**Background**

A luxury house wants a men's bracelet for its seasonal range: a metal chain bracelet that carries an ornamental old-fashioned door key where others carry an identity plate. The key opens nothing. It should have the look of aged silver, and the head of the key should bear a fine, crisp pattern. Buyers will wear it all day, against skin and under a cuff, through sweat and hand washing.

A contract jewellery shop will make it. The shop has no foundry, and its bench time is the scarce resource.

**Goals**

- The wearer puts it on and takes it off with one hand, without tools.
- It stays fastened through a normal day's wear.
- The key lies steady on the back of the wrist, pattern outward, and the chain bends freely in every direction.
- One size serves wrists of 170 to 180 mm round.

**Constraints**

- Volume: 3,000 bracelets a year.
- Closed loop: 190 to 215 mm along its centre line, slack or taut, so that it neither pinches nor slips over the hand.
- Key: no longer than 70 mm.
- Mass: no more than 40 g.
- Strength: a pull of 50 N round the closed loop leaves no lasting deformation.
- Edges: nothing that touches skin or cuff has an edge radius under 0.2 mm.
- Skin safety: under 0.05 % lead in all metal, and no nickel in the metal or its coatings.
- Cost: no more than 45 euros ex works, finished and packed.

---

**How long the loop has to be**

The loop's length and the clasp depend on each other, so I start there. The chain's centre line stands about 4 mm off the skin, which costs 2π × 4 = 25 mm of length. A 180 mm wrist therefore needs 205 mm before there is any slack, and a clasp worked by one hand needs some. The brief stops me at 215 mm, so the clasp must open with less than 10 mm of travel.

The load case is a snag: 50 N running through every piece in turn. No piece is spared, so I size each for the full pull.

**Metal**

Solid sterling would give the colour directly. The bracelet comes out at 33 g in brass. The same volume in sterling is about 33 × 10.3 / 8.5 = 40 g, which sits on the mass limit and, at about a euro a gram, takes most of the 45 euros. I choose brass C260, certified under 0.05 % lead, with 5 microns of silver over a nickel-free undercoat, darkened and rubbed back. Sheet is soft, for forming (it yields at about 110 MPa). Wire is half hard (about 330 MPa).

**A hook for a clasp**

A sprung clasp needs a fingertip on its catch while the same hand steers it, and it adds a bought part with a steel spring. A toggle bar has to go endwise through its eye with a link folded beside it, which is awkward for one hand. The key already has a head with a hole, so I hang an open wire hook in it.

The hook's J has a centre-line radius of 4.3 mm. In 2.5 mm wire that leaves a mouth of 6.1 mm, which clears the 2.5 mm key by 3.6 mm. A 5.5 mm straight leg follows the bend, so the hook must be pushed forward 8.6 mm before its tip comes back to the hole. Its wire has only 4 mm of play in the hole, so key and hook must also be tipped against each other. The 8.6 mm fits the slack I have; what the tipping adds has to be tried. The hole is 6.5 mm, wide enough to find by feel with a 2.5 mm wire, and sits 4 mm off the centre of the head. This leaves a strip of 4.25 mm for the hook to hold. A centred hole would leave 8.25 mm, and the leg would barely reach past it.

The J works in bending: 50 N × 4.3 mm = 215 N·mm on a section modulus of 1.53 mm³ is 140 MPa. The curve raises that to about 180 on the inside, and direct pull adds 10, so 190 MPa against 330. In 2 mm wire the same sum passes 330 MPa, so 2.5 mm it is.

**The key**

A 23 mm head is about that of a common door key, and in proportion the whole key comes to about 61 mm. Laid flat, a plate that long would rock on a wrist, so I arch it to a 100 mm radius. A tighter arch hugs better but works against the pull, which runs straight from hole to hole while the metal bows away from it. At 100 mm the offset is 3.7 mm. The narrowest section, beside the shoulder, is about 5 mm wide and keeps 11.7 mm² under the groove; there the stress is about 45 MPa. At a 50 mm radius the offset doubles and the stress reaches about 90, too near the 110 MPa of soft sheet.

Casting is out, since the shop has no foundry. Engraving the pattern costs machine minutes on every key. Dies cost once and are spread over 3,000 a year, so I laser-cut a plain blank and strike it cold. One blow gives arch, pattern and grooves. This asks for one thickness, sloping flanks and relief no deeper than 0.3 of the sheet, or 0.75 mm. The main groove takes 0.6 mm. The seat round the tip hole takes the full 0.75 mm, so that it reaches below the groove and the ring meets no raw edge. Sheet of 2 mm would allow only 0.6 mm and leave nothing for that seat. The head's field lies 0.1 mm under its rims, with crossed V lines at 0.8 mm pitch.

Both holes are drilled after striking. The tip hole is 3 mm, with 1.9 mm of metal between it and the point and 1.1 mm at its thinnest wall, below the seat.

**Chain and ring**

Hook and key span about 80 mm of the taut loop, so some 130 mm is left for chain. I use 2.5 mm wire again. Scaling chain and hook to 3 mm wire would add about 8 g and pass the mass limit.

Sixteen or so equal links would fill the length. I use twelve short ones and two long ones instead. A long link spans 16.5 mm inside and a short one 7.9 mm, so each long link replaces two short ones and saves a weld. One long link follows the key, and the other lies opposite it with six short links on either side. Neighbours stand crosswise, so the chain bends any way.

Each link carries a bright flat along both outer sides. Long and short are both 8.4 mm over the flats, so one cutter setting serves the whole chain. The flats leave 1.85 mm of wire in the long links and 1.58 mm in the short ones. At a link's end the bending is at most 25 N × 3.9 mm = 97 N·mm, or 63 MPa, and about 85 with the curve. If a short link's side took all of it at the flat, 97 N·mm on 0.63 mm³ plus 8 MPa of direct pull would make about 160 MPa, against 330.

The end ring joins chain and key. It is 2 mm wire, 6.8 mm inside. Wire of 2.5 mm would want a 3.5 mm hole and thin the key's wall to about 0.9 mm. Its bending is 0.318 × 50 × 4.4 = 70 N·mm, or 89 MPa, and about 107 with the curve. A torch would soften the whole ring to about 110 MPa and leave no margin, so all 15 seams are pulse-welded, which keeps the heat at the joint.

The hook's other end is an eye. Of fourteen crosswise links, the first lies flat with the key, so the last stands on edge, and so does the J. The eye therefore has to stand a quarter turn from the J. It is pinched shut cold to a gap of about 0.9 mm, which a link cannot pass even at its flat.

**Order of assembly**

The key is struck, trimmed, drilled, tumbled and polished first, and the ends of the hook's wire are rounded with a cup burr before it is bent. The chain grows outward from the middle long link, each link threaded as an open U, closed and welded. The closed chain is pulled straight, faceted and then tumbled. Then the hook's eye is threaded and pinched, the key hung on the hook, and the end ring passed through key and long link and welded. Silver goes on last, because welding would burn it. Only wire and sheet are bought, unless the gate asked for below needs a ready-made spring.

**Check against the brief**

Two changes asked for below, the hook's gate and the rounding of the key's grooves and pattern, have still to be drawn into the model that follows; both hold up its release.

- **One hand, no tools:** to be tested on wearers. Release takes 8.6 mm of travel, a tilt and a press on the gate, and a 180 mm wrist leaves only about 9 mm of slack. If the tilt needs more than the rest, the J's leg must be shortened, since the loop cannot grow.
- **Wrists of 170 to 180 mm:** to be tested. The smaller wrist leaves about 19 mm of slack, which also makes the clasp easier to lose.
- **3,000 a year:** to be tested. It means 45,000 welds, and their bench time is not measured.
- **Stays fastened:** missed. There is no gate or spring. If 8.6 mm of slack gathers at the hook while it lines up with the hole, it comes out without force, and a 170 mm wrist leaves more than twice that. That is the price of a clasp with no moving part. The hook must therefore get a spring gate across its mouth, fitted without a torch, which would soften wire that carries 190 MPa. It costs bench time, brings back the fingertip on a catch and takes room from the tipping key, so wearers must try it with one hand.
- **Key steady:** to be tested. The hook's return leg lies between head and skin and lifts that end. If the key rocks on it, the leg must be made flatter.
- **Chain bends every way:** met. A short link holds two wires with 2.9 mm to spare.
- **Loop 190 to 215 mm:** met as drawn, by a hair, but not yet with tolerances. Pulled taut it is 94.6 + 33.0 (links) + 6.8 (ring) + 24.8 (hook) + 55.2 (key) = 214.4 mm. Relaxed it should lie near 202 mm. Long links of 17.0 mm inside would give more slack, but a taut loop of 215.4 mm. Just 0.05 mm too much in each of the 14 links would use up the 0.6 mm left, so loops must be measured taut before the end ring is welded, and a long one given a smaller ring.
- **Key under 70 mm:** met, about 61 mm.
- **Mass under 40 g:** met, 33 g.
- **50 N:** met by calculation for the hook (190 of 330 MPa), the links (160 of 330 at the flats, 85 of 110 at a softened seam) and the key's blade (45 of 110). Beside the tip hole I estimate 60 of 110 MPa. The ring's seam, if the weld softens it fully, has almost nothing in hand. Pull tests must settle both.
- **Edges of 0.2 mm:** missed in part. The key's outline has 0.3 mm radii and the hook's ends have 0.5 mm, but the grooves run out through teeth and tip without one, and the pattern has none. The die must round grooves and pattern to 0.2 mm; with studs only 0.4 mm wide on top, their new profile has still to be worked out. The key's holes have only chamfers, and the links' flats are cut sharp, so key and chain are tumbled after their last cut until these edges measure 0.2 mm too. What all this takes off the crisp pattern and the bright flats has to be tried.
- **Lead and nickel:** met by specification of metal and undercoat for all that is drawn; the gate's spring, still to be chosen, must keep the same limits.
- **Sweat and hand washing:** to be tested. Silver wears through first where links rub and on the key's high spots, and brass then shows. Wear and sweat tests must settle whether 5 microns are enough.
- **45 euros:** not costed. Brass, struck keys and the shared cutter setting all serve it; the hook's gate adds to it. Dies, bench minutes and plating must be priced before release.

design.py (build123d, millimetres) builds the pieces and their assembly, and ends with product, the parts list, where each made piece names the folder of its shop programs. Its other words: bodies: what moves as one, the first standing still; joints: a tree, each at 0 in the pose drawn; order: each copy with the way it comes from, and how far; show: about six seconds of the product at work; set: formed after fitting; carries: the load of its use; yearly: how many are made in a year; spec: the ratings, loads, sizes and flows of such a product.

FILE: design.py
"""Brass chain bracelet with an arched key as its plate and an open hook as its clasp."""
from math import asin, cos, degrees, radians, sin, sqrt, tan

from build123d import *


BRASS = "brass C260"  # certified under 0.05 % lead, the limit for jewellery: soft sheet, half-hard wire

# Key: x runs along it, the crown of its arched face is the origin
KEY_T = 2.5
ARCH_R = 100  # follows the back of the wrist
TAPER = 1  # of the trimmed edge
EDGE_R = 0.3
BOW_D, BOW_X = 23, 18.5
BOW_HOLE_D, BOW_HOLE_X = 6.5, 22.5
TIP_HOLE_D, TIP_HOLE_X = 3, -28  # lies under the end ring
HOLE_CHAMFER = 0.2
HOLES = (BOW_HOLE_D, BOW_HOLE_X), (TIP_HOLE_D, TIP_HOLE_X)
TIP_SEAT, TIP_SEAT_CONE = 0.75, 60  # a struck chamfer that reaches below the groove, so that the ring meets no raw edge
BACK_Y = -3.5
BLADE = [  # corners (x, y, radius) from the back round the tip, along the teeth and over the shoulder
    (-28.2, BACK_Y, 0.8), (-31.6, -0.1, 0.6), (-29.4, 3, 0.8), (-26.2, 2.3, 1.2),
    (-24.4, 3.8, 0.6), (-21.2, 1.6, 1.8), (-18.8, 3.8, 0.6), (-15.3, 1.6, 1.8),
    (-12.8, 3.2, 0.8), (-11, 2.2, 1.2), (-9, 3.3, 0.8), (-6.8, 2.2, 1.2), (-5.2, 2.9, 0.8),
    (-2.2, 1.1, 1.8), (2, 5, 2), (2.2, 7.7, 0.7)]
NECK = [(8, 4.4, 2.8), (BOW_X - BOW_D / 2, BACK_Y, 7)]  # where the shoulder and the back blend into the bow
GROOVES = [(-0.7, 0.5, 2.6, 0.6, 8.5), (3, 3.8, 5.4, 0.5, 7.2)]  # y of edge, root and edge; depth; x where it fades out
RUNOUT_R, GROOVE_ARC = 30, 25
RIM = 0.8
FIELD_X, FIELD_EDGE = 10.4, 10.4  # place and length of the knurled field's straight edge
FIELD_DEPTH = 0.1  # of the studs' tops under the rims
KNURL_PITCH, KNURL_W = 0.8, 0.4
KNURL_DEPTHS = 0.25, 0.2  # of the right-hand and the left-hand lines

# Chain: radii are to the wire's centre line
LINK_WIRE = 2.5
LINK_FLATS = 8.4  # width over the two cut flats
SHORT_END_R, SHORT_SIDE_R, SHORT_SIDE_ARC = 3.5, 7.5, 50
LONG_END_R, LONG_SIDE = 3.6, 11.8  # keeps the taut loop under 215
RING_WIRE, RING_R = 2, 4.4

# Hook: its back runs along x, from the J at the origin to the eye
HOOK_WIRE = LINK_WIRE
HOOK_BACK = 19.3
J_R = 4.3
J_LEG = 5.5
EYE_R, EYE_TAIL, EYE_PINCH = 3.1, 8, 21  # pinched until the gap is less than a link measures at its flat
TIP_R = 0.5  # of the wire's two rounded ends

# A link is its length, and the bends (radius, angle) and straights of one half
SHORT_END = SHORT_END_R, 90 - SHORT_SIDE_ARC / 2
SHORT_LINK = (2 * (SHORT_END_R + (SHORT_SIDE_R - SHORT_END_R) * sin(radians(SHORT_SIDE_ARC / 2))),
              [SHORT_END, (SHORT_SIDE_R, SHORT_SIDE_ARC), SHORT_END])
LONG_LINK = LONG_SIDE + 2 * LONG_END_R, [(LONG_END_R, 90), LONG_SIDE, (LONG_END_R, 90)]

LAY = {  # the fastened loop as it lies on a table: x, y, z, heading, dip, roll
    "Key-1": (-0.7, -23.5, 8.8, 2, 1, 17),
    "End ring-1": (-31.2, -19.5, 4.7, -62, -6, -57),
    "Long link-1": (-33.7, -8.95, 3.3, -78, 0, 35),
    "Short link-1": (-34.7, 2.3, 3.7, -104, 2, -41),
    "Short link-2": (-32.1, 8.7, 3.6, -115, -7, 36),
    "Short link-3": (-28.6, 14.3, 3.4, -130, 1, -35),
    "Short link-4": (-23.5, 19, 3.7, -140, 1, 41),
    "Short link-5": (-18.1, 23.1, 3.5, -150, -3, -36),
    "Short link-6": (-12.3, 26.5, 3.8, -148, -6, 41),
    "Long link-2": (-1.8, 28.8, 3.3, 6, -1, 32),
    "Short link-7": (8.9, 28.2, 3.8, -24, -5, -42),
    "Short link-8": (15.7, 25.2, 3.9, -28, -4, 45),
    "Short link-9": (21.5, 21.7, 3.8, -44, 5, -42),
    "Short link-10": (26.1, 15.8, 3.7, -52, -6, 39),
    "Short link-11": (30.4, 10, 4.1, -58, 5, -50),
    "Short link-12": (33.9, 3.5, 3.9, -54, -14, 37),
    "Hook-1": (28.9, -19.8, 6.4, 68, 15, -25),
}


def on_arch(x, y=0):
    """A place on the key's face, with z square to it."""
    return Location((x, y, sqrt(ARCH_R**2 - x**2) - ARCH_R), (0, degrees(asin(x / ARCH_R)), 0))


def mouths(x):
    """Both ends of a hole through the key, with z pointing out of it."""
    face = on_arch(x) * Rot(Z=90)
    return face, face * Pos(Z=-KEY_T) * Rot(X=180)


def under_face(depth):
    """All that lies deeper than this under the key's face."""
    return Solid.make_cylinder(ARCH_R - depth, 4 * BOW_D, Plane((0, -2 * BOW_D, -ARCH_R), x_dir=(0, 0, -1), z_dir=(0, 1, 0)))


def knurl_lines(hand, depth):
    """One set of diagonal V lines across the bow."""
    with BuildLine():
        path = Polyline(*[(on_arch(BOW_X + u, hand * u) * Pos(Z=-FIELD_DEPTH)).position for u in (BOW_D * k / 10 for k in range(-5, 6))])
    with BuildPart() as lines:
        with BuildSketch(Plane(path @ 0, x_dir=on_arch(BOW_X).z_axis.direction.cross(path % 0), z_dir=path % 0)):
            Polygon((0, -depth), (KNURL_W * 3 / 4, depth / 2), (-KNURL_W * 3 / 4, depth / 2), align=None)  # the V runs on past the face
        line = sweep(path=path, transition=Transition.RIGHT, mode=Mode.PRIVATE)
        with GridLocations(0, KNURL_PITCH * sqrt(2), 1, int(BOW_D / KNURL_PITCH) - 1):
            add(line)
    return lines.part


def coin(plate):
    """An arched plate with the key's face struck into it: two grooves, the tip hole's seat and the sunken, knurled field."""
    with BuildSketch() as field:  # between the bow's rim, the hole's rim and the neck
        with Locations((BOW_X, 0)):
            Circle(BOW_D / 2 - RIM)
        with Locations((BOW_HOLE_X, 0)):
            Circle(BOW_HOLE_D / 2 + RIM, mode=Mode.SUBTRACT)
        Polygon((FIELD_X, FIELD_EDGE / 2), (0, FIELD_EDGE / 2 + FIELD_X), (0, -FIELD_EDGE / 2 - FIELD_X), (FIELD_X, -FIELD_EDGE / 2), align=None, mode=Mode.SUBTRACT)
    with BuildPart() as struck:
        add(plate)
        for near, root, far, depth, end in GROOVES:
            start = on_arch(end - sqrt(2 * RUNOUT_R * depth))
            with BuildSketch(Plane(start.position, x_dir=(0, 1, 0), z_dir=start.x_axis.direction), mode=Mode.PRIVATE) as vee:
                Polygon((root, -depth), (2 * far - root, depth), (2 * near - root, depth), align=None)
            for centre in (0, 0, -ARCH_R), (start * Pos(Z=RUNOUT_R)).position:  # along the blade, then out of the neck
                revolve(vee.sketch, Axis(centre, (0, -1, 0)), GROOVE_ARC, mode=Mode.SUBTRACT)
        with Locations(mouths(TIP_HOLE_X)[0]):
            Cone(TIP_HOLE_D / 2, TIP_HOLE_D / 2 + 2 * TIP_SEAT * tan(radians(TIP_SEAT_CONE / 2)), 2 * TIP_SEAT, mode=Mode.SUBTRACT)
        window = extrude(field.sketch, BOW_D, both=True, mode=Mode.PRIVATE)
        add(window - under_face(FIELD_DEPTH), mode=Mode.SUBTRACT)
        for hand, depth in zip((1, -1), KNURL_DEPTHS):
            add(knurl_lines(hand, depth) & window, mode=Mode.SUBTRACT)
    return struck.part


def make_key():
    """The arched key, struck cold from sheet. Its back is smooth."""
    with BuildSketch() as outline:
        Polygon((BOW_X, BACK_Y), *[(x, y) for x, y, _ in BLADE], NECK[0][:2], align=None)
        with Locations((BOW_X, 0)):
            Circle(BOW_D / 2)
        for x, y, r in BLADE + NECK:
            fillet(outline.vertices().sort_by_distance((x, y, 0))[0], r)
    with BuildPart() as key:
        extrude(outline.sketch, -4 * KEY_T)
        draft(key.faces().filter_by(Plane.XY, reverse=True), Plane.XY.offset(-KEY_T), TAPER)
        add(under_face(0), mode=Mode.INTERSECT)
        add(under_face(KEY_T), mode=Mode.SUBTRACT)
        fillet(key.faces().sort_by(SortBy.AREA)[-2:].edges(), EDGE_R)
        for d, x in HOLES:
            with Locations(*mouths(x)):
                CounterSinkHole(d / 2, d / 2 + HOLE_CHAMFER, KEY_T, counter_sink_angle=90)
    return coin(key.part)


def wire_along(path, d):
    with BuildPart() as wire:
        with BuildSketch(Plane(path @ 0, z_dir=path % 0)):
            Circle(d / 2)
        sweep(path=path)
    return wire.part


def half_link(length, half):
    """The centre line of half a link, from its whole end to its seam."""
    with BuildLine() as path:
        leg = JernArc((length / 2, 0), (0, 1), *half[0])
        for step in half[1:]:
            leg = JernArc(leg @ 1, leg % 1, *step) if isinstance(step, tuple) else Line(leg @ 1, leg @ 1 + (leg % 1) * step)
    return path.wire()


def make_link(length, half):
    """Wire with a flat on each outer side, cut when the chain is closed."""
    with BuildPart() as link:
        add(wire_along(half_link(length, half), LINK_WIRE))
        split(bisect_by=Plane.ZX.offset(LINK_FLATS / 2), keep=Keep.BOTTOM)
        mirror(about=Plane.XZ)  # the seam at -x is welded as the link is closed
    return link.part


def make_short_link():
    return make_link(*SHORT_LINK)


def make_long_link():
    return make_link(*LONG_LINK)


def make_end_ring():
    with BuildPart() as ring:
        Torus(RING_R, RING_WIRE / 2)  # its seam is pulse-welded and dressed smooth
    return ring.part


def make_hook(pinch=EYE_PINCH):
    """The eye stands a quarter turn from the J; its tail is pinched toward the back to keep the last link."""
    with BuildLine(Plane.XZ) as eye:
        JernArc((HOOK_BACK, 0), (1, 0), EYE_R, 180 + pinch)
        PolarLine((HOOK_BACK - EYE_R * sin(radians(pinch)), EYE_R + EYE_R * cos(radians(pinch))), EYE_TAIL + EYE_R * radians(EYE_PINCH - pinch), 180 + pinch)
    with BuildLine() as path:
        Line((J_LEG, 2 * J_R), (0, 2 * J_R))
        CenterArc((0, J_R), J_R, 90, 180)
        Line((0, 0), (HOOK_BACK, 0))
        add(eye.line)
    with BuildPart() as hook:
        add(wire_along(path.wire(), HOOK_WIRE))
        fillet(hook.faces().filter_by(GeomType.PLANE).edges(), TIP_R)
    return hook.part


def lying(copy, point=(0, 0, 0)):
    """The place of a copy on the table, or of a point of it."""
    x, y, z, heading, dip, roll = LAY[copy]
    return Pos(x, y, z) * Rot(Z=heading) * Rot(Y=dip) * Rot(X=roll) * Pos(point)


if __name__ == "__main__":
    key, end_ring, long_link, short_link, hook = make_key(), make_end_ring(), make_long_link(), make_short_link(), make_hook()
    assembly = Compound(children=[
        lying("Key-1") * key,  # Key-1
        lying("End ring-1") * end_ring,  # End ring-1
        *[lying(copy) * long_link for copy in LAY if "Long" in copy],  # Long link
        *[lying(copy) * short_link for copy in LAY if "Short" in copy],  # Short link
        lying("Hook-1") * hook,  # Hook-1
    ])

LOOP = list(LAY)
BODY = [copy.lower().replace("-", " ") for copy in LOOP]
STILL = LOOP.index("Long link-2")
OUTWARD = [*range(STILL + 1, len(LOOP)), *range(STILL - 1, -1, -1)]  # from the middle link to the hook, then to the key
HANGS_AT = {  # the point of each piece that bears on the one it hangs from
    "Key": (on_arch(TIP_HOLE_X) * Pos(Z=-KEY_T / 2)).position,
    "End ring": (LINK_WIRE / 2 - RING_R, 0, 0),
    "Long link": ((LINK_WIRE - LONG_LINK[0]) / 2, 0, 0),
    "Short link": ((LINK_WIRE - SHORT_LINK[0]) / 2, 0, 0),
    "Hook": (HOOK_BACK + EYE_R - HOOK_WIRE / 2, 0, EYE_R)}


def linked(i):
    """The loose joint by which copy i of the loop hangs in its neighbour."""
    at = lying(LOOP[i], HANGS_AT[LOOP[i].split("-")[0]]).position
    joint = {"name": BODY[i], "type": "ball", "on": BODY[i - 1 if i > STILL else i + 1], "moves": BODY[i], "at": at, "axis": [0, 0, 1], "slack": True}
    if i > STILL and BODY[i] in CLASP:
        joint["after"] = {name: angle for name, angle in stage(*UNDOING[-1])["move"].items() if not name.startswith(BODY[i] + ".")}
    return joint


def onto(copy, way, travel, **turn):
    """An assembly step; way is in the copy's own axes."""
    return {"put": [copy], "from": lying(copy, way).position - lying(copy).position, "travel": travel, **turn}


PULL = 50  # newtons round the loop
J_SEAT = lying("Hook-1", (-J_R, J_R, 0)).position
HOOK_PULL = (J_SEAT - lying("Hook-1", (HOOK_BACK + EYE_R, 0, EYE_R)).position).normalized()
HOOK_SWING = 50  # the open eye is threaded into the last link at this angle
ASKEW = {"Short link-7": 0.2, "Short link-10": 0.1, "Short link-12": 0.1, "Short link-6": -0.2,  # sideways share of a link's way in, so that
         "Short link-5": -0.1, "Short link-2": -0.1, "Short link-1": -0.1, "Long link-1": -0.1}  # its legs straddle the neighbour's wire
ORDER = [
    {"put": [LOOP[STILL]]},
    *[onto(LOOP[i], (1, ASKEW.get(LOOP[i], 0), 0), 8) for i in OUTWARD if "link" in LOOP[i]],  # each is closed and welded before the next; then the flats are cut
    onto("Hook-1", Vector(1, 0, 0).rotate(Axis.Y, HOOK_SWING), 15,
         turn={"at": lying("Hook-1", (HOOK_BACK, 0, EYE_R - 0.5)).position, "axis": lying("Hook-1").y_axis.direction, "angle": HOOK_SWING}),
    {"put": ["Key-1"], "from": [2, 7, -3], "travel": 12, "turn": {"at": [23, -16, 11], "axis": [1, -0.2, 0], "angle": 30}},  # tipped onto the J
    onto("End ring-1", (0, -1, 0), 12)]  # through the key's tip and the long link, closed and welded

CLASP = ["key 1", "end ring 1", "long link 1", "short link 11", "short link 12", "hook 1"]
UNDOING = [  # seconds; how far the other links straighten; tilt, lean and turn of the joints near the clasp
    (0.5, 0, [(0, 0, 0)] * len(CLASP)),  # fastened
    (0.5, 0, [(0, -7, 0), (-2, -6, 1), (0, 1, 2), (2, 3, -1), (1, 3, 1), (0, 1, 2)]),  # the key tips up
    (0.5, 0, [(0, -5, 0), (-6, -12, 2), (0, 0, 5), (5, 9, -3), (0, 6, 2), (0, 2, 4)]),  # the return leg slides into the hole
    (0.5, 0, [(2, -5, 3), (-5, -7, 4), (0, 2, 5), (1, 12, -5), (-1, 7, 5), (0, 2, 6)]),  # its tip comes out
    (0.5, 4, [(0, 0, 4), (-3, 0, 2), (1, 1, 0), (0, 5, 2), (0, 4, 7), (1, 0, 7)]),  # hook and key part
    (1, 14, [(-2, 5, 5), (0, 15, 1), (2, 0, -4), (0, 0, 9), (1, 1, 10), (2, -2, 10)])]  # the bracelet lies open


def stage(seconds, straighten, angles):
    chain = {f"{body}.turn": straighten if i > STILL else -straighten for i, body in enumerate(BODY) if i != STILL}
    clasp = {f"{body}.{way}": angle for body, three in zip(CLASP, angles) for way, angle in zip(("tilt", "lean", "turn"), three)}
    return {"move": chain | clasp, "seconds": seconds}


product = {
    "name": "Key chain bracelet",
    "yearly": 3000,
    "pieces": {  # the silver is darkened and rubbed back
        "Key": {"folder": "key", "material": BRASS, "finish": "silver"},
        **{name: {"folder": name.lower().replace(" ", "_"), "material": BRASS, "finish": "silver", "set": True} for name in ("End ring", "Long link", "Short link", "Hook")}},
    "bodies": {BODY[i]: [LOOP[i]] for i in (STILL, *OUTWARD)},
    # The 15 welded seams each join a piece to itself, so they are drawn solid and not listed as joins
    "joints": [linked(i) for i in OUTWARD],
    "order": ORDER,
    "show": [stage(*row) for row in UNDOING[1:] + UNDOING[-2::-1]],
    "carries": [{"on": ["Hook-1"], "newtons": PULL, "way": HOOK_PULL}],  # the key pulls back as hard, so the loop stays put
    "spec": {"grams": 33, "loads": [
        {"on": "Hook-1", "newtons": PULL, "at": J_SEAT, "way": HOOK_PULL},
        {"on": "Key-1", "newtons": PULL, "at": (lying("Key-1") * on_arch(BOW_HOLE_X + BOW_HOLE_D / 2)).position, "way": lying("Key-1").x_axis.direction}]},
}
